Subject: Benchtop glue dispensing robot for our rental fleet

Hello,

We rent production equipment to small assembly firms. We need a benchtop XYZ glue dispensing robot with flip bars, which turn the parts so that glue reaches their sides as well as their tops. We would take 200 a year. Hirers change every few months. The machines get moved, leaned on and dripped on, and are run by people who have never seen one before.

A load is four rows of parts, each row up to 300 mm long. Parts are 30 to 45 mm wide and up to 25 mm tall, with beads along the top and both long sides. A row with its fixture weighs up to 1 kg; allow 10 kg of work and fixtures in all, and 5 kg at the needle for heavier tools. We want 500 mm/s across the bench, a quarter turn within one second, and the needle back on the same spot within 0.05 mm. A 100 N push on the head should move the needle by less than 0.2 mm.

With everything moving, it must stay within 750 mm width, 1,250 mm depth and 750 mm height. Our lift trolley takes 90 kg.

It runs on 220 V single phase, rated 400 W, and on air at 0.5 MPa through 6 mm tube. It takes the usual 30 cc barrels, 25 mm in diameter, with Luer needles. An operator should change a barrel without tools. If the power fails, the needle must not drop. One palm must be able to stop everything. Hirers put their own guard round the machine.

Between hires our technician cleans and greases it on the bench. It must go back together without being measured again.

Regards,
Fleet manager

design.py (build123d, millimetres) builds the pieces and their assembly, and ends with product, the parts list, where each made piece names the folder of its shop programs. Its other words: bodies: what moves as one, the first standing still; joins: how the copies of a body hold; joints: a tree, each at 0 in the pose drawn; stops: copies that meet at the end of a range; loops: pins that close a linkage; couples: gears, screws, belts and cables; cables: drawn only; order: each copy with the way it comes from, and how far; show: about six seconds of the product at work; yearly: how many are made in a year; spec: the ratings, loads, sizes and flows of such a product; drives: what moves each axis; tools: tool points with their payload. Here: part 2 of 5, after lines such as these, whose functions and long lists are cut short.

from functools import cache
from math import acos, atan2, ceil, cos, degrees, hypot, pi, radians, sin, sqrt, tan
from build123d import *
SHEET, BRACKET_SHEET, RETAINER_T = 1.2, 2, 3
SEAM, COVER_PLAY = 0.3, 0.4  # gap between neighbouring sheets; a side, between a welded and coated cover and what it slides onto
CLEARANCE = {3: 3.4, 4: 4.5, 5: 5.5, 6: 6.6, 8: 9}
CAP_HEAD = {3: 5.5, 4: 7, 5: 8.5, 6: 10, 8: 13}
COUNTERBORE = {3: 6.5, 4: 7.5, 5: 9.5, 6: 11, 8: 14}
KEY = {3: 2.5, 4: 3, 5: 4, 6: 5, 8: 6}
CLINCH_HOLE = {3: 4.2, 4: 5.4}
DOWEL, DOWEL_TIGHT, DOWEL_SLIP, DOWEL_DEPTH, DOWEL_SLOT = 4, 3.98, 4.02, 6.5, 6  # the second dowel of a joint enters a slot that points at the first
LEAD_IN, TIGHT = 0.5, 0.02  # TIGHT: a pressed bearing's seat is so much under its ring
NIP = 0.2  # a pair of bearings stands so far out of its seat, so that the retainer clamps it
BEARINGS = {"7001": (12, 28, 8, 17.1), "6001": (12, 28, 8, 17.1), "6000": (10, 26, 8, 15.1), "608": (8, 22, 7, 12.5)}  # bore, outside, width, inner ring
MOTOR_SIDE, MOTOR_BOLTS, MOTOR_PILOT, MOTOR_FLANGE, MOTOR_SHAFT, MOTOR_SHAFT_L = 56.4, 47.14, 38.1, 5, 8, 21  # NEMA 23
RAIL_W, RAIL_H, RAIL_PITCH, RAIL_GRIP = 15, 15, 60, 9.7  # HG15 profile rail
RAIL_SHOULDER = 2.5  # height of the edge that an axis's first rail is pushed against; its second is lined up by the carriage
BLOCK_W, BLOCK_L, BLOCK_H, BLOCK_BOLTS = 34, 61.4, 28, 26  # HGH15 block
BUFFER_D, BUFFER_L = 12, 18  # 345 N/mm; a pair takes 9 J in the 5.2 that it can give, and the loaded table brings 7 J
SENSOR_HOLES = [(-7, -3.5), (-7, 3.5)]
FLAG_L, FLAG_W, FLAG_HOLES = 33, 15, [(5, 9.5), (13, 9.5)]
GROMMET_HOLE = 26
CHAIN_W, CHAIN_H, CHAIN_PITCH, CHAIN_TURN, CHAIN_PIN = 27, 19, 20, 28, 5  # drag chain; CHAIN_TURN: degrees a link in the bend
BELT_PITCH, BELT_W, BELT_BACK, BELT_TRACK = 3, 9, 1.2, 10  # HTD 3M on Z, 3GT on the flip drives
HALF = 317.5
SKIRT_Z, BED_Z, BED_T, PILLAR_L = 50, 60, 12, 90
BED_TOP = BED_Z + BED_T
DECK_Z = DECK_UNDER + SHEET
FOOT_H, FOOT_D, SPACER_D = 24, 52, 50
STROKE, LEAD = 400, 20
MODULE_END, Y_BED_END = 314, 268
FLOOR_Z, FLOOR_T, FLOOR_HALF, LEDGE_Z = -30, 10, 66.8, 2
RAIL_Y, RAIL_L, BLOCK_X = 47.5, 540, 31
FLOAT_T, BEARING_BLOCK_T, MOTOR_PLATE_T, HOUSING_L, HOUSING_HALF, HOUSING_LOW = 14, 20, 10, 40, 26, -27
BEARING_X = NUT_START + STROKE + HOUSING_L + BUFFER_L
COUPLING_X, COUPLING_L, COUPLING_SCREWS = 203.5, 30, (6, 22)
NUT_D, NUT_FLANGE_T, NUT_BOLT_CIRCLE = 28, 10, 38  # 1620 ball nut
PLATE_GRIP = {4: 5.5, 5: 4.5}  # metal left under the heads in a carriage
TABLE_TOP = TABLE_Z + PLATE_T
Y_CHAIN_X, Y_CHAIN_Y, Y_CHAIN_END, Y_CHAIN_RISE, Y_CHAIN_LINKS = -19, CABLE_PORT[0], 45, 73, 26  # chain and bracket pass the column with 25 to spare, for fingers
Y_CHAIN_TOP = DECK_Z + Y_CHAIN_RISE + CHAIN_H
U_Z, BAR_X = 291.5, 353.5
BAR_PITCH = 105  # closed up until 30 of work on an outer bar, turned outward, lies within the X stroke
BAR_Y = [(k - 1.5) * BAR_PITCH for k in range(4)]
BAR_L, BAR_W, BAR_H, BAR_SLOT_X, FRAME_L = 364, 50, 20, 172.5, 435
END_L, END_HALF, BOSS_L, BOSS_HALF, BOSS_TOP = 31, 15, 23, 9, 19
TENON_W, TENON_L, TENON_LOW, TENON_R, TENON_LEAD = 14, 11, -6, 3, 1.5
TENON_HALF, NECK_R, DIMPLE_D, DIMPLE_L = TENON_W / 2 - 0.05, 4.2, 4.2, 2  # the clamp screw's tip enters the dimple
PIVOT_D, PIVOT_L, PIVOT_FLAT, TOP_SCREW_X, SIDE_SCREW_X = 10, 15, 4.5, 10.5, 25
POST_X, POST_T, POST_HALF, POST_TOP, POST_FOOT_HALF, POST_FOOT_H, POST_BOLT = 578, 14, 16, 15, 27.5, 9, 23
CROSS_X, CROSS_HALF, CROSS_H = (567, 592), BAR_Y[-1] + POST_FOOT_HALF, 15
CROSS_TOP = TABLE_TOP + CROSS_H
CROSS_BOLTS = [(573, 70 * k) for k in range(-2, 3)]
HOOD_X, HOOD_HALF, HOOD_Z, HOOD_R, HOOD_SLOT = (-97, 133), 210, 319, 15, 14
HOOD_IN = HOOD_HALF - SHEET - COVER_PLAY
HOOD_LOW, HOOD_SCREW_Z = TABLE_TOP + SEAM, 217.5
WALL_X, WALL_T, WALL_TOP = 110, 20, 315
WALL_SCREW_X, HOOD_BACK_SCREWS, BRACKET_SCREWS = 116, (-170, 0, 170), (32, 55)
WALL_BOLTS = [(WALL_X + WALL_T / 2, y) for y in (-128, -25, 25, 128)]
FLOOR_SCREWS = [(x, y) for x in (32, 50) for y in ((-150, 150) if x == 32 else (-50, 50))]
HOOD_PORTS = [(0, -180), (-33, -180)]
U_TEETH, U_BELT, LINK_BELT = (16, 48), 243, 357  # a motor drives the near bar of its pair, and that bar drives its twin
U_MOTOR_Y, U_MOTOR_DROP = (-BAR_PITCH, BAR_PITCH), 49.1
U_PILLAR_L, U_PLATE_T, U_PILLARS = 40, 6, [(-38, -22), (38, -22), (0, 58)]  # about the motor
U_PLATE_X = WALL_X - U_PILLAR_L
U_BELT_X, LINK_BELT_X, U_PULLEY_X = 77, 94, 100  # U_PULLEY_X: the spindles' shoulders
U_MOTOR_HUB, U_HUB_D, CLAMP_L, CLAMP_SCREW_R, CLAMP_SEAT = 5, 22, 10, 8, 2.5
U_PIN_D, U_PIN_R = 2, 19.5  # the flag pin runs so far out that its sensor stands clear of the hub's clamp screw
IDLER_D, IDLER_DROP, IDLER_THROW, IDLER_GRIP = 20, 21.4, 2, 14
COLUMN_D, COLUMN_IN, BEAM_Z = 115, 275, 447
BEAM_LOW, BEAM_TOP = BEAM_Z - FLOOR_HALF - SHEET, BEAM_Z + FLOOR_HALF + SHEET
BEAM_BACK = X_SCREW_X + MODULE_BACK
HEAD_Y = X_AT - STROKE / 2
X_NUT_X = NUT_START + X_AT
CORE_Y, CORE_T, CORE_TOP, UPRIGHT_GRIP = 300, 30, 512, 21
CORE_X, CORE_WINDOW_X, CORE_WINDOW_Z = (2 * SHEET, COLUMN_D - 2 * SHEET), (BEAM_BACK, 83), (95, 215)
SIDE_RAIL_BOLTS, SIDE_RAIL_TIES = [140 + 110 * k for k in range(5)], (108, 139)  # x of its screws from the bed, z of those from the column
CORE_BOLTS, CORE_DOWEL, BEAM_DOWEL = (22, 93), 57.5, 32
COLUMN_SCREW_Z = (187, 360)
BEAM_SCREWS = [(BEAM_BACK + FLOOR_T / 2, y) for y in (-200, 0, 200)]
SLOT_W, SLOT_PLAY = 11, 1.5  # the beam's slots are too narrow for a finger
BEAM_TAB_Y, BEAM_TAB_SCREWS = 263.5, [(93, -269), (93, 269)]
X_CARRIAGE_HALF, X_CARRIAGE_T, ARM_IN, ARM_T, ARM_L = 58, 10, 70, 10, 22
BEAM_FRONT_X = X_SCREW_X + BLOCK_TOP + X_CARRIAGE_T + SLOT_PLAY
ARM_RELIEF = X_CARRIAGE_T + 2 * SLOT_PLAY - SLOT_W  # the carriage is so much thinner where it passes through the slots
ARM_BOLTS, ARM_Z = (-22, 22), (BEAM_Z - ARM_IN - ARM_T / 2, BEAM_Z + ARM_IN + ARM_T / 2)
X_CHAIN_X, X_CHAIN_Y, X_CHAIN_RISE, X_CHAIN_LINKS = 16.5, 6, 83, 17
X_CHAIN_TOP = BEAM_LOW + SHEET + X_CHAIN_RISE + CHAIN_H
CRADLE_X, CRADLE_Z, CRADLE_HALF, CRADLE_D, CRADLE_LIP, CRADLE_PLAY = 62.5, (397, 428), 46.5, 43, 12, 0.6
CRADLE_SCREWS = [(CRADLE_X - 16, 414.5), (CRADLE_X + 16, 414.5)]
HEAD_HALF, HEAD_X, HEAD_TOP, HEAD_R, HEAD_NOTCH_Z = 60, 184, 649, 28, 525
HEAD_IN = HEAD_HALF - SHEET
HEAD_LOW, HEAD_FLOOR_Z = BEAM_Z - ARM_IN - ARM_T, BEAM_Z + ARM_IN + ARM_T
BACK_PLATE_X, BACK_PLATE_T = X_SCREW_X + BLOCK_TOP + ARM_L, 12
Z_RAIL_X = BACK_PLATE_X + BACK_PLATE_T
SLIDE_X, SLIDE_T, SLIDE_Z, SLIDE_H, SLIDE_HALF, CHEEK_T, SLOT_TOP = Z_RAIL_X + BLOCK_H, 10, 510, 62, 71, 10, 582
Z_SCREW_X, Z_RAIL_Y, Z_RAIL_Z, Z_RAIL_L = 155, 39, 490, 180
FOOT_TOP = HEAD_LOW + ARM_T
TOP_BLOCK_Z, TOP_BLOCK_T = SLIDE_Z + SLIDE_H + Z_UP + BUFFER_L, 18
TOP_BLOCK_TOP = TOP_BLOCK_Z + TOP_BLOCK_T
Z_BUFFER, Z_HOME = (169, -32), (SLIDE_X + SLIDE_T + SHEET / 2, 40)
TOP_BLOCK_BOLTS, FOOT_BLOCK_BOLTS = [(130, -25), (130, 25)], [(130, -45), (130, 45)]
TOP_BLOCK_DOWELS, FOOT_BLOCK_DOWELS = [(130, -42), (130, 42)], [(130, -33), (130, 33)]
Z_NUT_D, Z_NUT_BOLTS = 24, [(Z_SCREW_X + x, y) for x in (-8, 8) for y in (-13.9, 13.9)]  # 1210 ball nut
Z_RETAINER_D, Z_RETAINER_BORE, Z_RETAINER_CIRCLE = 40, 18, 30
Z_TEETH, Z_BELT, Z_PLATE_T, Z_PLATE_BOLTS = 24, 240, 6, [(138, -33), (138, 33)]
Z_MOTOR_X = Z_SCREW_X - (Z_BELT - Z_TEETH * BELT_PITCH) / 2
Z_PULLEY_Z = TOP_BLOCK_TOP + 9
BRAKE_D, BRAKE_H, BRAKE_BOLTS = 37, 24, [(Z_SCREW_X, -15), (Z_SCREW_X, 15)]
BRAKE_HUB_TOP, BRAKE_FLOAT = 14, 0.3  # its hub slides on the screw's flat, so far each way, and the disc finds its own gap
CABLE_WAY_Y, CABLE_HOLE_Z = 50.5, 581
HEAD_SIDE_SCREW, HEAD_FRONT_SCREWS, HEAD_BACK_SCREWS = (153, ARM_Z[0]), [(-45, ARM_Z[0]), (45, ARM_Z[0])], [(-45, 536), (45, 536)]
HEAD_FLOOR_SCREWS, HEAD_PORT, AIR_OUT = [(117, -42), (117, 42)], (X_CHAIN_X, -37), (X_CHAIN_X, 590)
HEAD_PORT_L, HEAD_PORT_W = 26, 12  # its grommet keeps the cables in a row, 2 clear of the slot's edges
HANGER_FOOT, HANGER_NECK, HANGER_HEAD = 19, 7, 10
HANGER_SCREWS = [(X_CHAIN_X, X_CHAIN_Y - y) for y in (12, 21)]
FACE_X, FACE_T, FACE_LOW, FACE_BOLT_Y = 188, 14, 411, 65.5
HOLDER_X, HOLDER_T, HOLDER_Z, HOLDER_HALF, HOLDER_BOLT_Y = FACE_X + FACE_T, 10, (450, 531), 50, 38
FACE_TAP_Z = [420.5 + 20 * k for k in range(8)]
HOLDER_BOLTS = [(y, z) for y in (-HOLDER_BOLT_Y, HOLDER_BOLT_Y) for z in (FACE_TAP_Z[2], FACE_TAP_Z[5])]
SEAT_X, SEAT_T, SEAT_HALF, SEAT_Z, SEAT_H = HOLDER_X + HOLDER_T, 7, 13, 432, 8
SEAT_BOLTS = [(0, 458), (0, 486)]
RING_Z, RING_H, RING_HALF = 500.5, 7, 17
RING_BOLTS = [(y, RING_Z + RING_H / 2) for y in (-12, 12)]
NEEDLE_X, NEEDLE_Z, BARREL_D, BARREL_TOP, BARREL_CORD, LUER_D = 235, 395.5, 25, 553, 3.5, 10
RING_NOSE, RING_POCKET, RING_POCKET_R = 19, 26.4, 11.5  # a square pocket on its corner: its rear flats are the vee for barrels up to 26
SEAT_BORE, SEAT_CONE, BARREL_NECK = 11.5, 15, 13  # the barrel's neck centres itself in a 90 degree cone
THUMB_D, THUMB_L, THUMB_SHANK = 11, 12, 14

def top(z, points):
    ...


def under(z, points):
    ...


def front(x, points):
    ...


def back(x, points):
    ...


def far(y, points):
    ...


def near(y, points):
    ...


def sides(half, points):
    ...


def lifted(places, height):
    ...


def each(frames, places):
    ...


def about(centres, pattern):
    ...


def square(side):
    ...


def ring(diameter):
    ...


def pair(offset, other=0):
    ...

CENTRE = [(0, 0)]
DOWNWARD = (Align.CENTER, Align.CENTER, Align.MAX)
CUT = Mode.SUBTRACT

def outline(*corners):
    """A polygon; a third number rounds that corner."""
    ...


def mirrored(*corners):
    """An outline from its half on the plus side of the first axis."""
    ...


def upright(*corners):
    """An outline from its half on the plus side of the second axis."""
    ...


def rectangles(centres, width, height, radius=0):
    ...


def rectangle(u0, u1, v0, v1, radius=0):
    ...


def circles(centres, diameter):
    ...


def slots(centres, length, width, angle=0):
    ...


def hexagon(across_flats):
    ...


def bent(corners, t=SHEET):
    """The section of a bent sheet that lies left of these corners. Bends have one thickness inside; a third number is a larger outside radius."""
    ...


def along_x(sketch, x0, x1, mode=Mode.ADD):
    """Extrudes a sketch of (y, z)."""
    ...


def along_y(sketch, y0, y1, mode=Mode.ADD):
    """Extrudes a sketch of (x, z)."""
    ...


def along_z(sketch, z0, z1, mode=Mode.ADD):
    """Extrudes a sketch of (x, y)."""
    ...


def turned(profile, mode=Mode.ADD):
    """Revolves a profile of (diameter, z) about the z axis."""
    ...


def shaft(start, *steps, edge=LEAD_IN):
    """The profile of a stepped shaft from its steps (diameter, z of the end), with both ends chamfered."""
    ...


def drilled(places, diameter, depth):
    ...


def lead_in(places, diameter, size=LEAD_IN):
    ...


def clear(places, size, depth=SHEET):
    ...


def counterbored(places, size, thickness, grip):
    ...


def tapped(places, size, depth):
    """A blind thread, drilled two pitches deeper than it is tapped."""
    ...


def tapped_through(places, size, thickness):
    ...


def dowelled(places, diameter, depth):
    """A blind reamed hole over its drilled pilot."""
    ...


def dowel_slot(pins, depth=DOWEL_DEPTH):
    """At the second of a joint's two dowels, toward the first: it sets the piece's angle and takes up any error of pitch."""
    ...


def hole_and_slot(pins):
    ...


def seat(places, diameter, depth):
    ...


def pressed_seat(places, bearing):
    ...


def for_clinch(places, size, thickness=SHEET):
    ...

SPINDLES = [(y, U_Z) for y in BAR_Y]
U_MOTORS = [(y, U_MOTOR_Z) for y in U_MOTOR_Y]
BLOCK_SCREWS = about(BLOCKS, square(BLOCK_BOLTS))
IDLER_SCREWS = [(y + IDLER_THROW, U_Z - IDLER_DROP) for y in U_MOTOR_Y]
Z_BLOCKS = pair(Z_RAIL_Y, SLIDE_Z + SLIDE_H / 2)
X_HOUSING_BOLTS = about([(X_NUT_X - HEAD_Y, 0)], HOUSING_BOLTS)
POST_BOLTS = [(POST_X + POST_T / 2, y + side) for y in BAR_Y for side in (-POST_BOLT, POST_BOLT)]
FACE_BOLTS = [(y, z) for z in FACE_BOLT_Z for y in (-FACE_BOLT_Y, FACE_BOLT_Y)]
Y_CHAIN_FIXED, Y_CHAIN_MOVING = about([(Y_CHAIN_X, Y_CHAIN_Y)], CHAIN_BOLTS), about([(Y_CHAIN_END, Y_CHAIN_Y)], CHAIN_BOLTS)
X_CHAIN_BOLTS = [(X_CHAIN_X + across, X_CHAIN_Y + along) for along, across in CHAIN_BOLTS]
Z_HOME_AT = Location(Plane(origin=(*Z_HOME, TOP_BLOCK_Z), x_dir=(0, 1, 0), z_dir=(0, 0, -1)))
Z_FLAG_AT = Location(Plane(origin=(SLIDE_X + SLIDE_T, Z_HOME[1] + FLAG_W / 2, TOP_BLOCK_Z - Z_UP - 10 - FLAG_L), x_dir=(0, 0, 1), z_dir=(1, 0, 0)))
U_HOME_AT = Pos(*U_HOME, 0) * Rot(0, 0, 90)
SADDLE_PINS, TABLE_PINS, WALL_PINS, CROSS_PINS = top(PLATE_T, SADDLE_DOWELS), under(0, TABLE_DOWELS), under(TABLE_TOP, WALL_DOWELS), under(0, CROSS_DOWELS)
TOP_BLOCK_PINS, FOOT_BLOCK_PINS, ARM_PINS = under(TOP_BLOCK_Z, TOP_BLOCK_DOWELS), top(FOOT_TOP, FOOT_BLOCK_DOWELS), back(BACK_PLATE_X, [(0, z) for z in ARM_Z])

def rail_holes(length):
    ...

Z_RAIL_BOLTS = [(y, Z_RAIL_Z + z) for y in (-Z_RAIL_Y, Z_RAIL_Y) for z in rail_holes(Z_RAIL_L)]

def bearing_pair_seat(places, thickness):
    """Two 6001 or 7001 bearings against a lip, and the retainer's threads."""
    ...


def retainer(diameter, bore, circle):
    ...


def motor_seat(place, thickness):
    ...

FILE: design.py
# ================================================================ flip unit
def make_bearing_wall():
    with BuildPart() as part:
        along_x(upright((HOOD_IN, TABLE_TOP), (HOOD_IN, WALL_TOP, 14)), WALL_X, WALL_X + WALL_T)
        along_x(rectangles([(y, 246) for y in BAR_Y], 44, 32, 10), WALL_X, WALL_X + WALL_T - 3, CUT)  # blind, since the hood's slots lie before them
        along_x(rectangles([(0, 268)], 40, 70, 10), WALL_X, WALL_X + WALL_T, CUT)
        along_x(rectangles([(y, 243) for y in U_MOTOR_Y], 44, 26, 10), WALL_X, WALL_X + WALL_T, CUT)
        bearing_pair_seat(back(WALL_X, SPINDLES), WALL_T)
        tapped(back(WALL_X, about(U_MOTORS, U_PILLARS)), 4, 10)
        counterbored(front(WALL_X + WALL_T, IDLER_SCREWS), 5, WALL_T, IDLER_GRIP)
        tapped(under(TABLE_TOP, WALL_BOLTS), 6, 12.5)
        hole_and_slot(WALL_PINS)
        tapped(sides(HOOD_IN, [(WALL_SCREW_X, HOOD_SCREW_Z)]), 4, 9)
    return part.part


SPINDLE_START, SPINDLE_END = U_PLATE_X + 2 - WALL_X, BAR_X - FRAME_L / 2 - WALL_X
SPINDLE = shaft(SPINDLE_START, (PIVOT_D - 0.02, -10), (12, 16 - NIP), (16, 21), (12.4, SPINDLE_END), (PIVOT_D - 0.02, SPINDLE_END + PIVOT_L))
SPINDLE[4:5] = [(10.6, -10), (12, -9.3)]  # the thread's lead-in
SPINDLE_THREAD = (12, 1, -10, 1.2)  # M12 x 1 for the lock nut


@cache
def make_spindle():
    """z = 0 at the back of the bearing wall."""
    with BuildPart() as part:
        turned(SPINDLE)
        for z0, z1 in ((SPINDLE_START, -11), (SPINDLE_END + 4, SPINDLE_END + PIVOT_L)):
            along_z(rectangle(-8, 8, PIVOT_FLAT, 8), z0, z1, CUT)
    return part.part


PIN_SHOULDER = POST_X + POST_T - BEARINGS["608"][2] - BAR_X - FRAME_L / 2
IDLE_PIN = shaft(-PIVOT_L, (PIVOT_D - 0.02, 0), (12, PIN_SHOULDER), (8, PIN_SHOULDER + 6.8))
IDLE_PIN_THREAD = (5, 11)


@cache
def make_idle_pin():
    """z = 0 at the end block's face."""
    with BuildPart() as part:
        turned(IDLE_PIN)
        along_z(rectangle(-8, 8, PIVOT_FLAT, 8), -PIVOT_L, -4, CUT)
        tapped(top(IDLE_PIN[-1][1], CENTRE), *IDLE_PIN_THREAD)
    return part.part


@cache
def make_end_block():
    """The origin is where the pivot enters its outer face."""
    with BuildPart() as part:
        along_z(rectangle(0, END_L, -END_HALF, END_HALF), -BAR_H / 2, BAR_H / 2)
        along_z(rectangle(0, BOSS_L, -BOSS_HALF, BOSS_HALF), BAR_H / 2, BOSS_TOP)
        along_z(rectangle(END_L - TENON_L - 0.5, END_L + 10, -TENON_W / 2, TENON_W / 2, TENON_R + 0.2), TENON_LOW, BOSS_TOP, CUT)  # the bar lies on its floor
        seat(back(0, CENTRE), PIVOT_D, BOSS_L)
        tapped_through(top(BOSS_TOP, [(TOP_SCREW_X, 0)]), 4, BOSS_TOP)
        tapped_through(near(-END_HALF, [(SIDE_SCREW_X, 0)]), 4, 2 * END_HALF)
    return part.part


TENON_ROOT, TENON_TIP = BAR_L / 2 + NECK_R, FRAME_L / 2 - END_L + TENON_L
BEVEL_Y, BEVEL_DEPTH = TENON_HALF + 0.3, TENON_LEAD + 0.3  # the line of the bevel's cutter, whose tip runs beside the tenon


@cache
def make_bar():
    """Let into its end blocks from above."""
    with BuildPart() as part:
        end = [(BAR_L / 2, BAR_W / 2, 1.5), (BAR_L / 2, TENON_HALF, NECK_R), (TENON_TIP, TENON_HALF, TENON_R)]
        along_z(mirrored(*[(-c[0], *c[1:]) for c in reversed(end)], *end), -BAR_H / 2, BAR_H / 2)
        for way in (-1, 1):
            along_z(rectangle(way * BAR_L / 2, way * TENON_TIP, -BAR_W, BAR_W), -BAR_H / 2, TENON_LOW, CUT)
            for y in (-BEVEL_Y, BEVEL_Y):
                along_x(outline((y - BEVEL_DEPTH, TENON_LOW), (y + BEVEL_DEPTH, TENON_LOW), (y, TENON_LOW + BEVEL_DEPTH)), way * TENON_ROOT, way * TENON_TIP, CUT)
                with Locations(*under(TENON_LOW, [(way * TENON_ROOT, y)])):
                    Cone(0, BEVEL_DEPTH, BEVEL_DEPTH, align=DOWNWARD, mode=CUT)
        drilled(near(-TENON_HALF, pair(FRAME_L / 2 - SIDE_SCREW_X)), DIMPLE_D, DIMPLE_L)
        along_z(slots(pair(BAR_SLOT_X), 26, COUNTERBORE[6], 90), BAR_H / 2 - 6, BAR_H / 2, CUT)
        along_z(slots(pair(BAR_SLOT_X), 21.6, CLEARANCE[6], 90), -BAR_H / 2, BAR_H / 2, CUT)
        along_z(rectangles(CENTRE, BAR_L - 50, BAR_W - 12, 8), -BAR_H / 2, BAR_H / 2 - 7, CUT)
    return part.part


@cache
def make_post():
    """The origin is on the pivot, in the inner face."""
    with BuildPart() as part:
        low = CROSS_TOP - U_Z
        along_x(upright((POST_FOOT_HALF, low), (POST_FOOT_HALF, low + POST_FOOT_H), (POST_HALF, low + POST_FOOT_H, 3.2), (POST_HALF, POST_TOP, 1.5)), 0, POST_T)
        pressed_seat(front(POST_T, CENTRE), "608")
        drilled(front(POST_T, CENTRE), 19, POST_T)
        clear(under(low, [(POST_T / 2, -POST_BOLT), (POST_T / 2, POST_BOLT)]), 4, POST_FOOT_H)
    return part.part


def make_cross_bar():
    with BuildPart() as part:
        along_z(rectangle(*CROSS_X, -CROSS_HALF, CROSS_HALF, 2), 0, CROSS_H)
        counterbored(top(CROSS_H, CROSS_BOLTS), 4, CROSS_H, 10.5)
        tapped_through(top(CROSS_H, POST_BOLTS), 4, CROSS_H)
        hole_and_slot(CROSS_PINS)
    return part.part


@cache
def make_flip_motor_plate():
    """The origin is on the motor's axis, in the face toward the belts."""
    with BuildPart() as part:
        along_z(outline((-46, -30, 3), (46, -30, 3), (46, U_MOTOR_DROP + 6, 3), (10, 67, 3), (-10, 67, 3), (-46, 20, 3)), -U_PLATE_T, 0)
        motor_seat(under(-U_PLATE_T, CENTRE)[0], U_PLATE_T)
        along_z(slots(U_PILLARS, 8, CLEARANCE[4], 90), -U_PLATE_T, 0, CUT)
        tapped_through(each([U_HOME_AT], top(0, SENSOR_HOLES)), 3, U_PLATE_T)
    return part.part


def make_hood():
    with BuildPart() as part:
        along_x(bent([(HOOD_HALF, HOOD_LOW), (HOOD_HALF, HOOD_Z, HOOD_R), (-HOOD_HALF, HOOD_Z, HOOD_R), (-HOOD_HALF, HOOD_LOW)]), HOOD_X[0] + SHEET, HOOD_X[1] - SHEET)
        clear(sides(HOOD_HALF, [(x, HOOD_SCREW_Z) for x in (*BRACKET_SCREWS, WALL_SCREW_X)]), 4)
    return part.part


def hood_end():
    along_x(upright((HOOD_HALF, HOOD_LOW), (HOOD_HALF, HOOD_Z, HOOD_R)), 0, SHEET)


def make_hood_front():
    with BuildPart() as part:
        hood_end()
        along_x(slots([(y, U_Z - 50) for y in BAR_Y], 100 + HOOD_SLOT + 2, HOOD_SLOT, 90), 0, SHEET, CUT)
    return part.part


def make_hood_back():
    with BuildPart() as part:
        hood_end()
        clear(back(0, [(y, HOOD_SCREW_Z) for y in HOOD_BACK_SCREWS]), 4)
        along_x(slots([(y + 8 * k, 265) for y in U_MOTOR_Y for k in range(-3, 4)], 44, 4, 90), 0, SHEET, CUT)
    return part.part


def make_hood_floor():
    with BuildPart() as part:
        corner, rear, half, rim = 2 * SHEET + SEAM, HOOD_X[0] + SHEET, HOOD_IN, TABLE_TOP + 16
        along_x(bent([(-half, rim), (-half, TABLE_TOP), (half, TABLE_TOP), (half, rim)]), rear + corner, WALL_X - 1)
        along_y(bent([(rear, rim), (rear, TABLE_TOP), (0, TABLE_TOP)]), -half + corner, half - corner)
        for_clinch(sides(half, [(x, HOOD_SCREW_Z) for x in BRACKET_SCREWS]) + back(rear, [(y, HOOD_SCREW_Z) for y in HOOD_BACK_SCREWS]), 4)
        clear(under(TABLE_TOP, FLOOR_SCREWS), 4)
        drilled(under(TABLE_TOP, HOOD_PORTS), GROMMET_HOLE, SHEET)
    return part.part


def make_chain_bracket():
    with BuildPart() as part:
        crown = Y_CHAIN_TOP + BRACKET_SHEET
        along_x(bent([(-HOOD_HALF, HOOD_LOW), (-HOOD_HALF, crown), (Y_CHAIN_Y - CHAIN_W / 2, crown)], BRACKET_SHEET), BRACKET_SCREWS[0] - 7, BRACKET_SCREWS[1] + 7)
        clear(far(-HOOD_HALF, [(x, HOOD_SCREW_Z) for x in BRACKET_SCREWS]), 4, BRACKET_SHEET)
        clear(top(crown, Y_CHAIN_MOVING), 3, BRACKET_SHEET)
    return part.part


# ================================================================ gantry
@cache
def make_column():
    with BuildPart() as part:
        (x0, x1), half, ties = CORE_X, (-CORE_T / 2, CORE_T / 2), [(0, z) for z in SIDE_RAIL_TIES]
        shoulder = BEAM_Z - FLOOR_HALF - 7  # clear of the beam, whose height the dowel alone sets
        along_y(outline((x0, BED_TOP), (x1, BED_TOP), (x1, shoulder), (BEAM_BACK, shoulder, 6.5), (BEAM_BACK, CORE_TOP), (x0, CORE_TOP)), *half)
        along_y(rectangle(*CORE_WINDOW_X, *CORE_WINDOW_Z, 8), *half, CUT)
        tapped(under(BED_TOP, [(x, 0) for x in CORE_BOLTS]), 8, 18.5)
        dowelled(under(BED_TOP, [(CORE_DOWEL, 0)]), DOWEL_SLIP, DOWEL_DEPTH)
        clear(front(x1, ties), 6, x1 - CORE_WINDOW_X[1])
        drilled(back(x0, ties), 13, CORE_WINDOW_X[0] - x0)  # the side rail's screws and their key go in here
        counterbored(back(x0, [(0, BEAM_Z - RAIL_Y), (0, BEAM_Z + RAIL_Y)]), 6, BEAM_BACK - x0, UPRIGHT_GRIP)
        dowelled(front(BEAM_BACK, [(0, BEAM_Z + BEAM_DOWEL)]), DOWEL_TIGHT, 6)
        screws = [(0, z) for z in COLUMN_SCREW_Z]
        tapped(back(x0, screws) + front(x1, screws), 4, 10)
    return part.part


def column_cover():
    """The near one; y = 0 on its outer face."""
    corner, width = 2 * SHEET + SEAM, HALF - COLUMN_IN
    along_z(bent([(0, width), (0, 0), (COLUMN_D, 0), (COLUMN_D, width)]), SKIRT_Z, BEAM_TOP - corner)
    along_y(rectangle(COLUMN_D - corner - 1, COLUMN_D, SKIRT_Z, DECK_Z + SEAM), 0, width, CUT)
    along_y(rectangle(COLUMN_D / 2, COLUMN_D, SKIRT_Z, DECK_Z - SHEET), 0, SHEET)
    along_x(bent([(width, BEAM_TOP), (0, BEAM_TOP), (0, BEAM_Z)]), corner, COLUMN_D - corner)
    screws = [(HALF - CORE_Y, z) for z in COLUMN_SCREW_Z]
    clear(back(0, screws) + front(COLUMN_D, screws), 4)


def make_near_column_cover():
    with BuildPart() as part:
        column_cover()
        for_clinch(near(0, CRADLE_SCREWS), 4)
    return part.part


def make_far_column_cover():
    with BuildPart() as part:
        column_cover()
        mirror(about=Plane.XZ, mode=Mode.REPLACE)
    return part.part


@cache
def make_column_liner():
    with BuildPart() as part:
        half, depth = COLUMN_D / 2 - SHEET, CORE_Y - COLUMN_IN
        along_z(bent([(-half, depth + 7), (-half, 0), (half, 0), (half, depth + 7)]), DECK_Z + SEAM, BEAM_LOW - SEAM)
        screws = [(depth, z) for z in COLUMN_SCREW_Z]
        clear(back(-half, screws) + front(half, screws), 4)
    return part.part


def make_beam_cover():
    with BuildPart() as part:
        half = COLUMN_IN - SEAM
        along_y(bent([(COLUMN_D, BEAM_TOP), (0, BEAM_TOP), (0, BEAM_LOW), (COLUMN_D, BEAM_LOW)]), -half, half)
        along_z(rectangle(BEAM_FRONT_X - SLOT_W, COLUMN_D + 5, -BEAM_TAB_Y, BEAM_TAB_Y, 1), BEAM_LOW, BEAM_TOP, CUT)
        along_z(rectangles([(X_CHAIN_X, 0)], SLOT_W, STROKE + 104, 3), BEAM_Z, BEAM_TOP, CUT)  # way of the chain hanger
        clear(top(BEAM_TOP, BEAM_SCREWS) + under(BEAM_LOW, BEAM_SCREWS), 4)
        clear(top(BEAM_TOP, BEAM_TAB_SCREWS) + under(BEAM_LOW, BEAM_TAB_SCREWS + X_CHAIN_BOLTS), 3)
    return part.part


def make_beam_front():
    with BuildPart() as part:
        low, high, half, tab = BEAM_LOW + SHEET, BEAM_TOP - SHEET, COLUMN_IN - SEAM, BEAM_TAB_SCREWS[0][0] - 8
        inner, face = BEAM_FRONT_X, BEAM_FRONT_X + BRACKET_SHEET
        along_x(rectangle(-BEAM_TAB_Y + BRACKET_SHEET, BEAM_TAB_Y - BRACKET_SHEET, low, high), inner, face)
        along_x(rectangle(-half, half, low + 5, high - 5), inner, face)
        for y0, y1 in ((-half, -BEAM_TAB_Y), (BEAM_TAB_Y, half)):
            along_y(bent([(tab, low), (face, low), (face, high), (tab, high)], BRACKET_SHEET), y0, y1)
        for_clinch(top(high, BEAM_TAB_SCREWS) + under(low, BEAM_TAB_SCREWS), 3, BRACKET_SHEET)
    return part.part


def make_x_carriage():
    """Rides behind the beam's front sheet; its two arms reach round that to the head."""
    with BuildPart() as part:
        reach, tongue = ARM_IN + ARM_T, X_NUT_X - HEAD_Y
        along_z(mirrored((tongue, HOUSING_HALF + 1, 3), (-X_CARRIAGE_HALF, HOUSING_HALF + 1, 6.5), (-X_CARRIAGE_HALF, reach), (X_CARRIAGE_HALF, reach)), 0, X_CARRIAGE_T)
        along_z(rectangles([(0, z - BEAM_Z) for z in ARM_Z], 2 * X_CARRIAGE_HALF, ARM_T), X_CARRIAGE_T, ARM_L)
        for side in (-1, 1):
            along_z(rectangle(-X_CARRIAGE_HALF, X_CARRIAGE_HALF, side * (FLOOR_HALF - SLOT_PLAY), side * reach), 0, ARM_RELIEF, CUT)
        counterbored(top(X_CARRIAGE_T, BLOCK_SCREWS), 4, X_CARRIAGE_T, PLATE_GRIP[4])
        counterbored(top(X_CARRIAGE_T, X_HOUSING_BOLTS), 5, X_CARRIAGE_T, PLATE_GRIP[5])
        clear(top(ARM_L, [(y, z - BEAM_Z) for y in ARM_BOLTS for z in ARM_Z]), 5, ARM_L)
        dowelled(top(ARM_L, [(0, z - BEAM_Z) for z in ARM_Z]), DOWEL_TIGHT, 6)
        tapped_through(far(reach, [(y, x - BACK_PLATE_X + ARM_L) for x, y in HEAD_FLOOR_SCREWS]), 4, ARM_T)
    return part.part


def make_cradle():
    with BuildPart() as part:
        lip = CRADLE_HALF - CRADLE_LIP
        along_z(bent([(lip, -CRADLE_D), (CRADLE_HALF, -CRADLE_D), (CRADLE_HALF, 0), (-CRADLE_HALF, 0), (-CRADLE_HALF, -CRADLE_D), (-lip, -CRADLE_D)], BRACKET_SHEET), *CRADLE_Z)
        fillet([e for e in part.edges().filter_by(Axis.Y) if abs(abs(e.center().X) - lip) < 0.01], 4)
        clear(far(0, about([(-CRADLE_X, 0)], CRADLE_SCREWS)), 4, BRACKET_SHEET)
    return part.part


# ================================================================ head
def make_z_back_plate():
    with BuildPart() as part:
        along_x(rectangle(-X_CARRIAGE_HALF, X_CARRIAGE_HALF, FOOT_TOP, TOP_BLOCK_Z), BACK_PLATE_X, Z_RAIL_X)
        along_x(rectangle(-X_CARRIAGE_HALF, -Z_RAIL_Y - RAIL_W / 2, FOOT_TOP, TOP_BLOCK_Z), Z_RAIL_X, Z_RAIL_X + RAIL_SHOULDER)
        along_x(rectangle(-20, 20, 412, 504, 8), BACK_PLATE_X, Z_RAIL_X, CUT)
        along_x(slots([(CABLE_WAY_Y, (CABLE_HOLE_Z + 396) / 2)], CABLE_HOLE_Z - 396 + 6.5, 6.5, 90), Z_RAIL_X - 5, Z_RAIL_X, CUT)  # the brake's lead lies in it
        along_x(slots([(CABLE_WAY_Y, CABLE_HOLE_Z - 6)], 22, 6.5, 90), BACK_PLATE_X, Z_RAIL_X, CUT)
        tapped_through(front(Z_RAIL_X, Z_RAIL_BOLTS), 4, BACK_PLATE_T)
        tapped_through(front(Z_RAIL_X, [(y, ARM_Z[1]) for y in ARM_BOLTS]), 5, BACK_PLATE_T)
        dowel_slot(ARM_PINS)
        dowelled(top(TOP_BLOCK_Z, TOP_BLOCK_DOWELS) + under(FOOT_TOP, FOOT_BLOCK_DOWELS), DOWEL_TIGHT, 6)
        tapped(top(TOP_BLOCK_Z, TOP_BLOCK_BOLTS), 5, 11)
        tapped(under(FOOT_TOP, FOOT_BLOCK_BOLTS), 5, 11)
    return part.part


def make_z_foot_block():
    with BuildPart() as part:
        nose, half = HEAD_X - SHEET, HEAD_IN - COVER_PLAY
        along_z(rectangle(BACK_PLATE_X, nose, -half, half, 2), HEAD_LOW, FOOT_TOP)
        pressed_seat(top(FOOT_TOP, [(Z_SCREW_X, 0)]), "608")
        drilled(top(FOOT_TOP, [(Z_SCREW_X, 0)]), Z_RETAINER_BORE, BEARINGS["608"][2] + 0.8)  # clear of the inner ring
        drilled(top(FOOT_TOP, [(Z_SCREW_X, 0)]), 9.5, ARM_T)  # a drift goes in here to take the bearing out
        tapped_through(top(FOOT_TOP, BRAKE_BOLTS), 3, ARM_T)
        tapped_through(top(FOOT_TOP, [Z_BUFFER]), 4, ARM_T)
        counterbored(under(HEAD_LOW, FOOT_BLOCK_BOLTS), 5, ARM_T, 4.5)
        hole_and_slot(FOOT_BLOCK_PINS)
        tapped(back(BACK_PLATE_X, [(y, ARM_Z[0]) for y in ARM_BOLTS]), 5, 11.5)
        dowelled(ARM_PINS[:1], DOWEL_SLIP, DOWEL_DEPTH)
        tapped(sides(half, [HEAD_SIDE_SCREW]) + front(nose, HEAD_FRONT_SCREWS), 4, 9)
    return part.part


def make_z_top_block():
    with BuildPart() as part:
        along_z(rectangle(BACK_PLATE_X, HEAD_X - 2, -50, 50, 3), TOP_BLOCK_Z, TOP_BLOCK_TOP)
        seat(top(TOP_BLOCK_TOP, [(Z_SCREW_X, 0)]), BEARINGS["608"][1], 2 * BEARINGS["608"][2] - NIP)
        drilled(top(TOP_BLOCK_TOP, [(Z_SCREW_X, 0)]), Z_RETAINER_BORE, TOP_BLOCK_T)
        tapped(top(TOP_BLOCK_TOP, about([(Z_SCREW_X, 0)], ring(Z_RETAINER_CIRCLE))), 3, 8.5)
        counterbored(top(TOP_BLOCK_TOP, TOP_BLOCK_BOLTS), 5, TOP_BLOCK_T, 12)
        tapped_through(top(TOP_BLOCK_TOP, Z_PLATE_BOLTS), 5, TOP_BLOCK_T)
        tapped(under(TOP_BLOCK_Z, [Z_BUFFER]), 4, 9)
        hole_and_slot(TOP_BLOCK_PINS)
        tapped(each([Z_HOME_AT], top(0, SENSOR_HOLES)), 3, 7)
    return part.part


def make_z_retainer():
    with BuildPart() as part:
        retainer(Z_RETAINER_D, Z_RETAINER_BORE, Z_RETAINER_CIRCLE)
    return part.part


def make_z_motor_plate():
    with BuildPart() as part:
        along_z(mirrored((Z_MOTOR_X - 31, 31, 3), (Z_MOTOR_X + 31, 31), (120, 41), (147, 41, 3), (147, 24, 3), (131, 24, 6.5)), 0, Z_PLATE_T)
        motor_seat(under(0, [(Z_MOTOR_X, 0)])[0], Z_PLATE_T)
        along_z(slots(Z_PLATE_BOLTS, 9.5, CLEARANCE[5]), 0, Z_PLATE_T, CUT)
    return part.part

def make_z_carriage():
    """Carries the ball nut behind, passes through the cover's slots, and ends in the two cheeks."""
    with BuildPart() as part:
        face, cheek, high = SLIDE_X + SLIDE_T, SLIDE_HALF - CHEEK_T, SLIDE_Z + SLIDE_H
        along_z(mirrored((Z_RAIL_X + 3, 21), (SLIDE_X, 21), (SLIDE_X, SLIDE_HALF), (FACE_X, SLIDE_HALF), (FACE_X, cheek), (face, cheek)), SLIDE_Z, high)
        seat(top(high, [(Z_SCREW_X, 0)]), Z_NUT_D, 34)
        drilled(top(high, [(Z_SCREW_X, 0)]), 16, SLIDE_H)
        tapped(top(high, Z_NUT_BOLTS), 4, 12)
        counterbored(front(face, about(Z_BLOCKS, square(BLOCK_BOLTS))), 4, SLIDE_T, PLATE_GRIP[4])
        tapped_through(each([Z_FLAG_AT], top(0, FLAG_HOLES)), 3, SLIDE_T)
        tapped(front(FACE_X, FACE_BOLTS[:4]), 4, 12)
    return part.part


def make_face_plate():
    with BuildPart() as part:
        along_x(rectangle(-SLIDE_HALF, SLIDE_HALF, FACE_LOW, SLIDE_Z + SLIDE_H, 1), FACE_X, HOLDER_X)
        along_x(rectangle(-26, 26, 470, 548, 8), FACE_X, HOLDER_X, CUT)
        counterbored(front(HOLDER_X, FACE_BOLTS), 4, FACE_T, 9.5)
        tapped_through(front(HOLDER_X, [(y, z) for y in (-HOLDER_BOLT_Y, HOLDER_BOLT_Y) for z in FACE_TAP_Z]), 4, FACE_T)
    return part.part


def make_holder_plate():
    with BuildPart() as part:
        along_x(rectangle(-HOLDER_HALF, HOLDER_HALF, *HOLDER_Z, 2), HOLDER_X, SEAT_X)
        along_x(rectangles(pair(HOLDER_HALF, 491.5), 44, 37, 6.5), HOLDER_X, SEAT_X, CUT)
        counterbored(front(SEAT_X, HOLDER_BOLTS), 4, HOLDER_T, 5.5)
        tapped_through(front(SEAT_X, SEAT_BOLTS), 4, HOLDER_T)
        counterbored(back(HOLDER_X, RING_BOLTS), 3, HOLDER_T, 6)
    return part.part


def make_syringe_seat():
    with BuildPart() as part:
        nose, high = NEEDLE_X + 11, SEAT_Z + SEAT_H
        along_y(outline((SEAT_X, SEAT_Z), (nose, SEAT_Z), (nose, high), (SEAT_X + SEAT_T, high, 3.2), (SEAT_X + SEAT_T, RING_Z), (SEAT_X, RING_Z)), -SEAT_HALF, SEAT_HALF)
        fillet(part.edges().filter_by(Axis.Z).group_by(Axis.X)[-1], 6)
        drilled(top(high, [(NEEDLE_X, 0)]), SEAT_BORE, SEAT_H)
        lead_in(top(high, [(NEEDLE_X, 0)]), SEAT_BORE, (SEAT_CONE - SEAT_BORE) / 2)
        counterbored(front(SEAT_X + SEAT_T, SEAT_BOLTS), 4, SEAT_T, 2.8)
    return part.part


def make_barrel_ring():
    with BuildPart() as part:
        nose, pocket = NEEDLE_X + RING_NOSE, NEEDLE_X + (RING_POCKET - BARREL_D) / sqrt(2)
        along_z(mirrored((SEAT_X, RING_HALF), (nose, RING_HALF, 12)), RING_Z, RING_Z + RING_H)
        along_z(Pos(pocket, 0) * Rot(0, 0, 45) * rectangles(CENTRE, RING_POCKET, RING_POCKET, RING_POCKET_R), RING_Z, RING_Z + RING_H, CUT)
        tapped(back(SEAT_X, RING_BOLTS), 3, 7.5)
        tapped_through(front(nose, [(0, RING_Z + RING_H / 2)]), 4, RING_HALF)
    return part.part


THUMBSCREW = [(0, -THUMB_SHANK), (3, -THUMB_SHANK), (4, 0.5 - THUMB_SHANK), (4, 0), (THUMB_D - 2, 0), (THUMB_D, 1), (THUMB_D, THUMB_L - 2), (THUMB_D - 4, THUMB_L), (0, THUMB_L)]


def make_thumbscrew():
    with BuildPart() as part:
        turned(THUMBSCREW)
    return part.part


def make_head_floor():
    with BuildPart() as part:
        corner, half, rear = 2 * SHEET + SEAM, HEAD_IN - COVER_PLAY, SHEET + COVER_PLAY
        along_x(bent([(-half, HEAD_FLOOR_Z + 10), (-half, HEAD_FLOOR_Z), (half, HEAD_FLOOR_Z), (half, HEAD_FLOOR_Z + 10)]), rear + corner, BACK_PLATE_X - SEAM)
        along_y(bent([(rear, HEAD_FLOOR_Z + 16), (rear, HEAD_FLOOR_Z), (Z_MOTOR_X, HEAD_FLOOR_Z)]), -half + corner, half - corner)
        clear(under(HEAD_FLOOR_Z, HEAD_FLOOR_SCREWS), 4)
        clear(under(HEAD_FLOOR_Z, HANGER_SCREWS), 3)
        along_z(slots([HEAD_PORT], HEAD_PORT_L, HEAD_PORT_W, 90), HEAD_FLOOR_Z, HEAD_FLOOR_Z + SHEET, CUT)
        for_clinch(back(rear, HEAD_BACK_SCREWS), 4)
    return part.part


def make_chain_hanger():
    """Its head goes up through the beam's slot, and its neck runs in it."""
    with BuildPart() as part:
        web, foot, neck, head = X_CHAIN_Y - 4, X_CHAIN_TOP + BRACKET_SHEET, HANGER_NECK / 2, HANGER_HEAD / 2
        section = bent([(web + 22, foot), (web + BRACKET_SHEET, foot), (web + BRACKET_SHEET, HEAD_FLOOR_Z), (web - 22, HEAD_FLOOR_Z)], BRACKET_SHEET)
        along_x(section, X_CHAIN_X - HANGER_FOOT / 2, X_CHAIN_X + HANGER_FOOT / 2)
        waist = [(HANGER_FOOT / 2, BEAM_TOP - 20), (neck, BEAM_TOP - 6), (neck, BEAM_TOP + 4), (head, BEAM_TOP + 6), (head, HEAD_FLOOR_Z), (HANGER_FOOT / 2, HEAD_FLOOR_Z)]
        for side in (-1, 1):
            along_y(outline(*[(X_CHAIN_X + side * x, z) for x, z in waist]), web - 22, web + BRACKET_SHEET, CUT)
        clear(under(X_CHAIN_TOP, X_CHAIN_BOLTS), 3, BRACKET_SHEET)
        for_clinch(top(HEAD_FLOOR_Z, HANGER_SCREWS), 3, BRACKET_SHEET)
    return part.part


def make_head_wrap():
    with BuildPart() as part:
        along_y(bent([(HEAD_X, HEAD_LOW), (HEAD_X, HEAD_TOP, HEAD_R), (0, HEAD_TOP), (0, HEAD_NOTCH_Z)]), -HEAD_IN, HEAD_IN)
        clear(front(HEAD_X, HEAD_FRONT_SCREWS) + back(0, HEAD_BACK_SCREWS), 4)
        along_x(slots([(8 * k, 590) for k in range(-4, 5)], 50, 4, 90), 0, SHEET, CUT)
    return part.part


def head_side():
    slot = (SLIDE_X - 0.7, SLIDE_X + SLIDE_T + 0.7)
    along_y(outline((0, HEAD_NOTCH_Z), (BACK_PLATE_X, HEAD_NOTCH_Z, 0.6), (BACK_PLATE_X, HEAD_LOW), (slot[0], HEAD_LOW), (slot[0], SLOT_TOP, 0.6), (slot[1], SLOT_TOP, 0.6), (slot[1], HEAD_LOW),
                    (HEAD_X, HEAD_LOW), (HEAD_X, HEAD_TOP, HEAD_R), (0, HEAD_TOP, 2 * SHEET)), 0, SHEET)
    clear(near(0, [HEAD_SIDE_SCREW]), 4)


def make_near_head_side():
    with BuildPart() as part:
        head_side()
    return part.part


def make_far_head_side():
    with BuildPart() as part:
        head_side()
        drilled(near(0, [AIR_OUT]), 14.2, SHEET)
    return part.part


# ================================================================ bought: fasteners
def shank(size, length):
    return [(size, 0), (size, 0.12 * size - length), (0.76 * size, -length), (0, -length)]


@cache
def cap_screw(size, length):
    head = CAP_HEAD[size]
    with BuildPart() as part:
        turned([(0, size), (head - 0.2 * size, size), (head, 0.9 * size), (head, 0), *shank(size, length)])
        along_z(hexagon(KEY[size]), 0.45 * size, size, CUT)
    return part.part


@cache
def pan_screw(size, length):
    head, high = {3: (5.6, 2.4), 4: (8, 3.1)}[size]
    with BuildPart() as part:
        turned([(0, high), (0.6 * head, high), (0.88 * head, 0.75 * high), (head, 0.45 * high), (head, 0), *shank(size, length)])
        for width, depth in ((size, 0.22 * size), (0.22 * size, size)):
            along_z(rectangles(CENTRE, width, depth), 0.4 * high, high, CUT)
    return part.part


@cache
def button_screw(size, length):
    head, high = 1.9 * size, 0.55 * size
    with BuildPart() as part:
        turned([(0, high), (0.5 * head, high), (0.9 * head, 0.4 * high), (head, 0.15 * high), (head, 0), *shank(size, length)])
        along_z(hexagon((size + 1) / 2), 0.35 * high, high, CUT)
    return part.part


@cache
def set_screw(size, length):
    with BuildPart() as part:
        turned([(0, 0), *shank(size, length)])
        along_z(hexagon(size / 2), -0.39 * length, 0, CUT)
    return part.part


@cache
def hex_nut(size, across_flats, height):
    with BuildPart() as part:
        along_z(hexagon(across_flats), 0, height)
        drilled(top(height, CENTRE), size, height)
    return part.part


@cache
def sleeve(bore, outside, height):
    with BuildPart() as part:
        turned([(bore, 0), (outside, 0), (outside, height), (bore, height)])
    return part.part


@cache
def clinch_nut(size):
    body, high = {3: (6.3, 1.5), 4: (7.9, 2)}[size]
    with BuildPart() as part:
        turned([(size, -0.9), (CLINCH_HOLE[size], -0.9), (CLINCH_HOLE[size], 0), (body, 0), (body, high), (size, high)])
    return part.part


@cache
def dowel(diameter, length):
    with BuildPart() as part:
        turned(shaft(0, (diameter, length), edge=diameter / 10))
    return part.part


STUD_L, PILLAR_THREAD = 8, 10


@cache
def pillar(length):
    with BuildPart() as part:
        along_z(hexagon(7), 0, length)
        turned([(0, 0), *shank(4, STUD_L)])
        drilled(top(length, CENTRE), 4, PILLAR_THREAD)
    return part.part


@cache
def make_buffer():
    with BuildPart() as part:
        turned([(0, BUFFER_L), (BUFFER_D, BUFFER_L, 1), (BUFFER_D, 0), *shank(4, 7)])
    return part.part


@cache
def make_rubber_foot():
    with BuildPart() as part:
        turned([(8.4, FOOT_H), (FOOT_D, FOOT_H, 1), (FOOT_D - 1.5, FOOT_H - 6), (37, 0, 2), (18, 0), (18, 12), (8.4, 12)])
    return part.part


@cache
def make_grommet():
    """z = 0 on one face of the sheet."""
    with BuildPart() as part:
        turned([(22, 1.8), (31, 1.8, 0.8), (31, 0), (GROMMET_HOLE, 0), (GROMMET_HOLE, -SHEET), (31, -SHEET), (31, -3, 0.8), (22, -3)])
    return part.part


def make_oval_grommet():
    with BuildPart() as part:
        for more, z0, z1 in ((4, -3, -SHEET), (0, -SHEET, 0), (4, 0, 1.8)):
            along_z(slots(CENTRE, HEAD_PORT_L + more, HEAD_PORT_W + more, 90), z0, z1)
        along_z(slots(CENTRE, HEAD_PORT_L - 4.5, HEAD_PORT_W - 4.5, 90), -3, 1.8, CUT)
    return part.part


# ================================================================ bought: guides, screws and drives
def inner_ring(name):
    bore, _, width, ring_d = BEARINGS[name]
    return sleeve(bore, ring_d, width)


@cache
def outer_ring(name):
    _, outside, width, ring_d = BEARINGS[name]
    with BuildPart() as part:
        turned([(ring_d + 0.6, 0), (outside - 0.6, 0), (outside, 0.3), (outside, width - 0.3), (outside - 0.6, width), (ring_d + 0.6, width)])
    return part.part


@cache
def lock_nut(size):
    nose, across_flats, height = {12: (16, 19, 9), 8: (12, 13, 8)}[size]
    with BuildPart() as part:
        along_z(circles(CENTRE, nose), 0, height - 5)
        along_z(hexagon(across_flats), height - 5, height)
        drilled(top(height, CENTRE), size, height)
    return part.part


def rail_section(play):
    half = RAIL_W / 2 + play
    return upright((half, 0), (half, 3.5), (half - 2, 5.5), (half - 2, 8), (half, 10), (half, RAIL_H - 1), (half - 1, RAIL_H + 4 * play))


@cache
def rail(length):
    with BuildPart() as part:
        along_x(rail_section(0), -length / 2, length / 2)
        counterbored(top(RAIL_H, [(x, 0) for x in rail_holes(length)]), 4, RAIL_H, RAIL_GRIP)
    return part.part


@cache
def make_block():
    """z = 0 on the rail's seat; the grease nipple is at +x."""
    with BuildPart() as part:
        along_x(rectangle(-BLOCK_W / 2, BLOCK_W / 2, 4.3, BLOCK_H), -19.7, 19.7)
        along_x(rectangle(0.5 - BLOCK_W / 2, BLOCK_W / 2 - 0.5, 4.3, BLOCK_H - 0.7, 1.5), -BLOCK_L / 2, BLOCK_L / 2)
        along_x(rail_section(0.05), -BLOCK_L / 2, BLOCK_L / 2, CUT)
        along_x(circles([(0, 20)], 5.5), BLOCK_L / 2, BLOCK_L / 2 + 2.5)
        along_x(circles([(0, 20)], 3), BLOCK_L / 2 + 2.5, BLOCK_L / 2 + 5.3)
        drilled(top(BLOCK_H, square(BLOCK_BOLTS)), 4, 6)
    return part.part


SCREW_THREAD = (BEARING_X + 16 - NIP, BEARING_X + 27)  # M12 x 1 for the lock nut


@cache
def make_ball_screw():
    with BuildPart() as part:
        block = FLOAT_T - MODULE_END  # the journal in the float block slides in its bearing as the machine warms
        turned(shaft(block - 9, (9.99, block + 0.5), (13, block + 2), (16, BEARING_X - NIP), (12, SCREW_THREAD[1]), (10, COUPLING_X + 12)))
        along_z(rectangle(-6, 6, 4.5, 6), COUPLING_X, COUPLING_X + 12, CUT)
    return part.part


@cache
def make_ball_nut():
    with BuildPart() as part:
        along_z(circles(CENTRE, 48), -NUT_FLANGE_T, 0)
        along_z(rectangles([(0, -25), (0, 25)], 50, 10), -NUT_FLANGE_T, 0, CUT)
        along_z(circles(CENTRE, NUT_D - 0.02), 0, 47)
        drilled(under(-NUT_FLANGE_T, CENTRE), 16.1, 57)
        clear(top(0, ring(NUT_BOLT_CIRCLE) + pair(NUT_BOLT_CIRCLE / 2)), 5, NUT_FLANGE_T)
    return part.part


def make_z_ball_screw():
    with BuildPart() as part:
        shoulder = FOOT_TOP + BRAKE_HUB_TOP + BRAKE_FLOAT
        turned(shaft(FOOT_TOP - 7.5, (7.99, FOOT_TOP + 0.5), (9.97, shoulder), (12, TOP_BLOCK_TOP - 14 + NIP), (8, Z_PULLEY_Z), (6, Z_PULLEY_Z + 18)))
        along_z(rectangle(-4, 4, 4.5, 6), FOOT_TOP, shoulder, CUT)  # flat for the brake's hub
        along_z(rectangle(-4, 4, 2.5, 4), Z_PULLEY_Z, Z_PULLEY_Z + 18, CUT)
    return part.part


def make_z_ball_nut():
    with BuildPart() as part:
        along_z(circles(CENTRE, 40), 0, NUT_FLANGE_T)
        along_z(rectangles(pair(20), 10, 50), 0, NUT_FLANGE_T, CUT)
        along_z(circles(CENTRE, Z_NUT_D - 0.02), -32, 0)
        drilled(top(NUT_FLANGE_T, CENTRE), 12.1, 42)
        clear(top(NUT_FLANGE_T, about([(-Z_SCREW_X, 0)], Z_NUT_BOLTS)), 4, NUT_FLANGE_T)
    return part.part


def motor_plug(length):
    """Middle of the motor's keyed socket for power and encoder."""
    return Vector(MOTOR_SIDE / 2 + 4, 13, 13 - length)


@cache
def motor(length):
    """z = 0 on the flange; the shaft points up."""
    with BuildPart() as part:
        along_z(rectangles(CENTRE, MOTOR_SIDE, MOTOR_SIDE, 4), -length, 0)
        along_z(rectangles(square(MOTOR_SIDE + 2), 21, 21, 4.5), -length, -MOTOR_FLANGE, CUT)
        along_z(circles(CENTRE, MOTOR_PILOT), 0, 1.6)
        clear(top(0, square(MOTOR_BOLTS)), 4, MOTOR_FLANGE)
        with Locations(motor_plug(length) - Vector(0.5, 0, 0)):
            Box(8, 14, 18)
        turned([(0, -40.2), (30.4, -40.2), (30.4, -9.9), (8.1, -9.9), (8.1, 2), (0, 2)], CUT)
    return part.part


@cache
def make_motor_shaft():
    with BuildPart() as part:
        turned(shaft(-40.1, (30, -10), (MOTOR_SHAFT, MOTOR_SHAFT_L)))
        along_z(rectangle(-5, 5, 3.5, 5), 2, MOTOR_SHAFT_L, CUT)
    return part.part


@cache
def make_coupling():
    with BuildPart() as part:
        turned([(10, 0), (25, 0), (25, 11), (23, 11), (23, 19), (25, 19), (25, COUPLING_L), (MOTOR_SHAFT, COUPLING_L), (MOTOR_SHAFT, 13), (10, 13)])
        drilled(far(12.5, [(0, z) for z in COUPLING_SCREWS]), 4, 12.5)
    return part.part


def pitch_radius(teeth):
    return teeth * BELT_PITCH / (2 * pi)


def tip_radius(teeth):
    return pitch_radius(teeth) - 0.38


def toothed(teeth):
    with BuildSketch() as sketch:
        Circle(tip_radius(teeth))
        with PolarLocations(tip_radius(teeth) - 0.3, teeth):
            Circle(0.9, mode=CUT)
    return sketch.sketch


def flanged_track(teeth, z):
    """Teeth for one belt between two flanges, from z up."""
    along_z(toothed(teeth), z + 1, z + 1 + BELT_TRACK)
    for z0 in (z, z + 1 + BELT_TRACK):
        along_z(circles(CENTRE, round(2 * tip_radius(teeth) + 3)), z0, z0 + 1)


def hub_screws(hub, radii):
    """M3 set screws: one on the shaft's flat and, if there is a second, one a quarter turn on."""
    return [Rot(0, 0, 90 * k) * far(radius, [(0, hub / 2)])[0] for k, radius in enumerate(radii)]


@cache
def flanged_pulley(teeth, bore, hub=6, screws=1):
    with BuildPart() as part:
        along_z(circles(CENTRE, 16), 0, hub)
        flanged_track(teeth, hub)
        drilled(under(0, CENTRE), bore, hub + BELT_TRACK + 2)
        drilled(hub_screws(hub, [8] * screws), 3, 8)
    return part.part


SPINDLE_TRACKS = [U_PULLEY_X - x for x in (LINK_BELT_X, U_BELT_X)]
SPINDLE_HUB = sum(SPINDLE_TRACKS) / 2


@cache
def make_spindle_pulley():
    """Two tracks with the hub between them; z = 0 on the spindle's shoulder."""
    with BuildPart() as part:
        along_z(circles(CENTRE, U_HUB_D), 0, SPINDLE_TRACKS[1])
        for z in SPINDLE_TRACKS:
            along_z(toothed(U_TEETH[1]), z - BELT_TRACK / 2, z + BELT_TRACK / 2)
        drilled(under(0, CENTRE), PIVOT_D, SPINDLE_TRACKS[1] + BELT_TRACK)
        drilled(far(U_HUB_D / 2, [(0, SPINDLE_HUB)]), 4, U_HUB_D / 2)
    return part.part


CLAMP_Z = BELT_TRACK + 2
CLAMP_SCREW = front(CLAMP_SEAT, [(CLAMP_SCREW_R, CLAMP_Z + CLAMP_L / 2 + 0.5)])


@cache
def make_twin_pulley():
    """Its slit hub clamps at any angle, so that the twin bar is set level with the first; z = 0 on the spindle's shoulder."""
    with BuildPart() as part:
        flanged_track(U_TEETH[1], 0)
        along_z(circles(CENTRE, U_HUB_D), CLAMP_Z, CLAMP_Z + CLAMP_L)
        drilled(under(0, CENTRE), PIVOT_D, CLAMP_Z + CLAMP_L)
        along_z(rectangle(-U_HUB_D, U_HUB_D, 0, U_HUB_D), CLAMP_Z, CLAMP_Z + 1, CUT)
        along_z(rectangle(-0.5, 0.5, 0, U_HUB_D), CLAMP_Z, CLAMP_Z + CLAMP_L, CUT)
        drilled(lifted(CLAMP_SCREW, 10), 5.8, 10)
        drilled(CLAMP_SCREW, 3.2, CLAMP_SEAT)
        drilled(CLAMP_SCREW, 3, U_HUB_D)
        drilled(top(CLAMP_Z, [(U_PIN_R, 0)]), U_PIN_D - TIGHT, 6)
    return part.part


IDLER_Z = WALL_X - LINK_BELT_X


@cache
def make_idler_stud():
    """Turned by its hexagon until the belt is tight, then locked by its screw; z = 0 on the wall."""
    with BuildPart() as part:
        along_z(hexagon(17), 0, 8)
        turned([(0, 8), (13, 8), (13, IDLER_Z - 5.6), (10, IDLER_Z - 5.6), (10, IDLER_Z + 5.6), (13, IDLER_Z + 5.6), (13, IDLER_Z + 6.6), (0, IDLER_Z + 6.6)])
        drilled(under(0, [(IDLER_THROW, 0)]), 5, 13)
    return part.part


@cache
def make_idler_roller():
    with BuildPart() as part:
        turned([(10.1, IDLER_Z - 5.5), (IDLER_D, IDLER_Z - 5.5), (IDLER_D, IDLER_Z + 5.5), (10.1, IDLER_Z + 5.5)])
    return part.part


@cache
def belt(small, large, distance):
    """Round a pulley at the origin and one so far along x."""
    def band(more):
        r0, r1 = tip_radius(small) + more, tip_radius(large) + more
        c = (r0 - r1) / distance
        s = sqrt(1 - c * c)
        with BuildSketch() as sketch:
            with BuildLine():
                a = ThreePointArc((r0 * c, r0 * s), (-r0, 0), (r0 * c, -r0 * s))
                b = ThreePointArc((distance + r1 * c, -r1 * s), (distance + r1, 0), (distance + r1 * c, r1 * s))
                Line(a @ 1, b @ 0)
                Line(b @ 1, a @ 0)
            make_face()
        return sketch.sketch

    with BuildPart() as part:
        along_z(band(BELT_BACK), -BELT_W / 2, BELT_W / 2)
        along_z(band(0), -BELT_W / 2, BELT_W / 2, CUT)
    return part.part


@cache
def make_link_belt():
    """Round two spindles' pulleys, at -x and +x, and over the idler between and below them."""
    def band(more):
        big, small, axis = tip_radius(U_TEETH[1]) + more, IDLER_D / 2 + BELT_BACK - more, BAR_PITCH / 2
        turn = atan2(IDLER_DROP, axis) + acos((big + small) / hypot(axis, IDLER_DROP))
        leave, meet = (axis - big * cos(turn), -big * sin(turn)), (small * cos(turn), small * sin(turn) - IDLER_DROP)
        with BuildSketch() as sketch:
            with BuildLine():
                for side in (-1, 1):
                    ThreePointArc((side * axis, big), (side * (axis + big), 0), (side * leave[0], leave[1]))
                    Line((side * leave[0], leave[1]), (side * meet[0], meet[1]))
                Line((-axis, big), (axis, big))
                ThreePointArc((-meet[0], meet[1]), (0, small - IDLER_DROP), meet)
            make_face()
        return sketch.sketch

    with BuildPart() as part:
        along_z(band(BELT_BACK), -BELT_W / 2, BELT_W / 2)
        along_z(band(0), -BELT_W / 2, BELT_W / 2, CUT)
    return part.part


def make_brake():
    with BuildPart() as part:
        turned([(16, 0), (BRAKE_D, 0), (BRAKE_D, 7), (BRAKE_D - 2, 7), (BRAKE_D - 2, 9), (BRAKE_D, 9), (BRAKE_D, BRAKE_H), (16, BRAKE_H), (16, 6.6), (24.4, 6.6), (24.4, 2.9), (16, 2.9)])
        clear(top(BRAKE_H, about([(-Z_SCREW_X, 0)], BRAKE_BOLTS)), 3, BRAKE_H)
    return part.part


def make_brake_disc():
    with BuildPart() as part:
        turned([(10, BRAKE_FLOAT), (12, BRAKE_FLOAT), (12, 3), (24, 3), (24, 6.5), (15, 6.5), (15, BRAKE_HUB_TOP), (10, BRAKE_HUB_TOP)])
        along_z(rectangle(-3, 3, 4.53, 5.1), BRAKE_FLOAT, BRAKE_HUB_TOP)
        lead_in(top(BRAKE_HUB_TOP, CENTRE), 10)
    return part.part
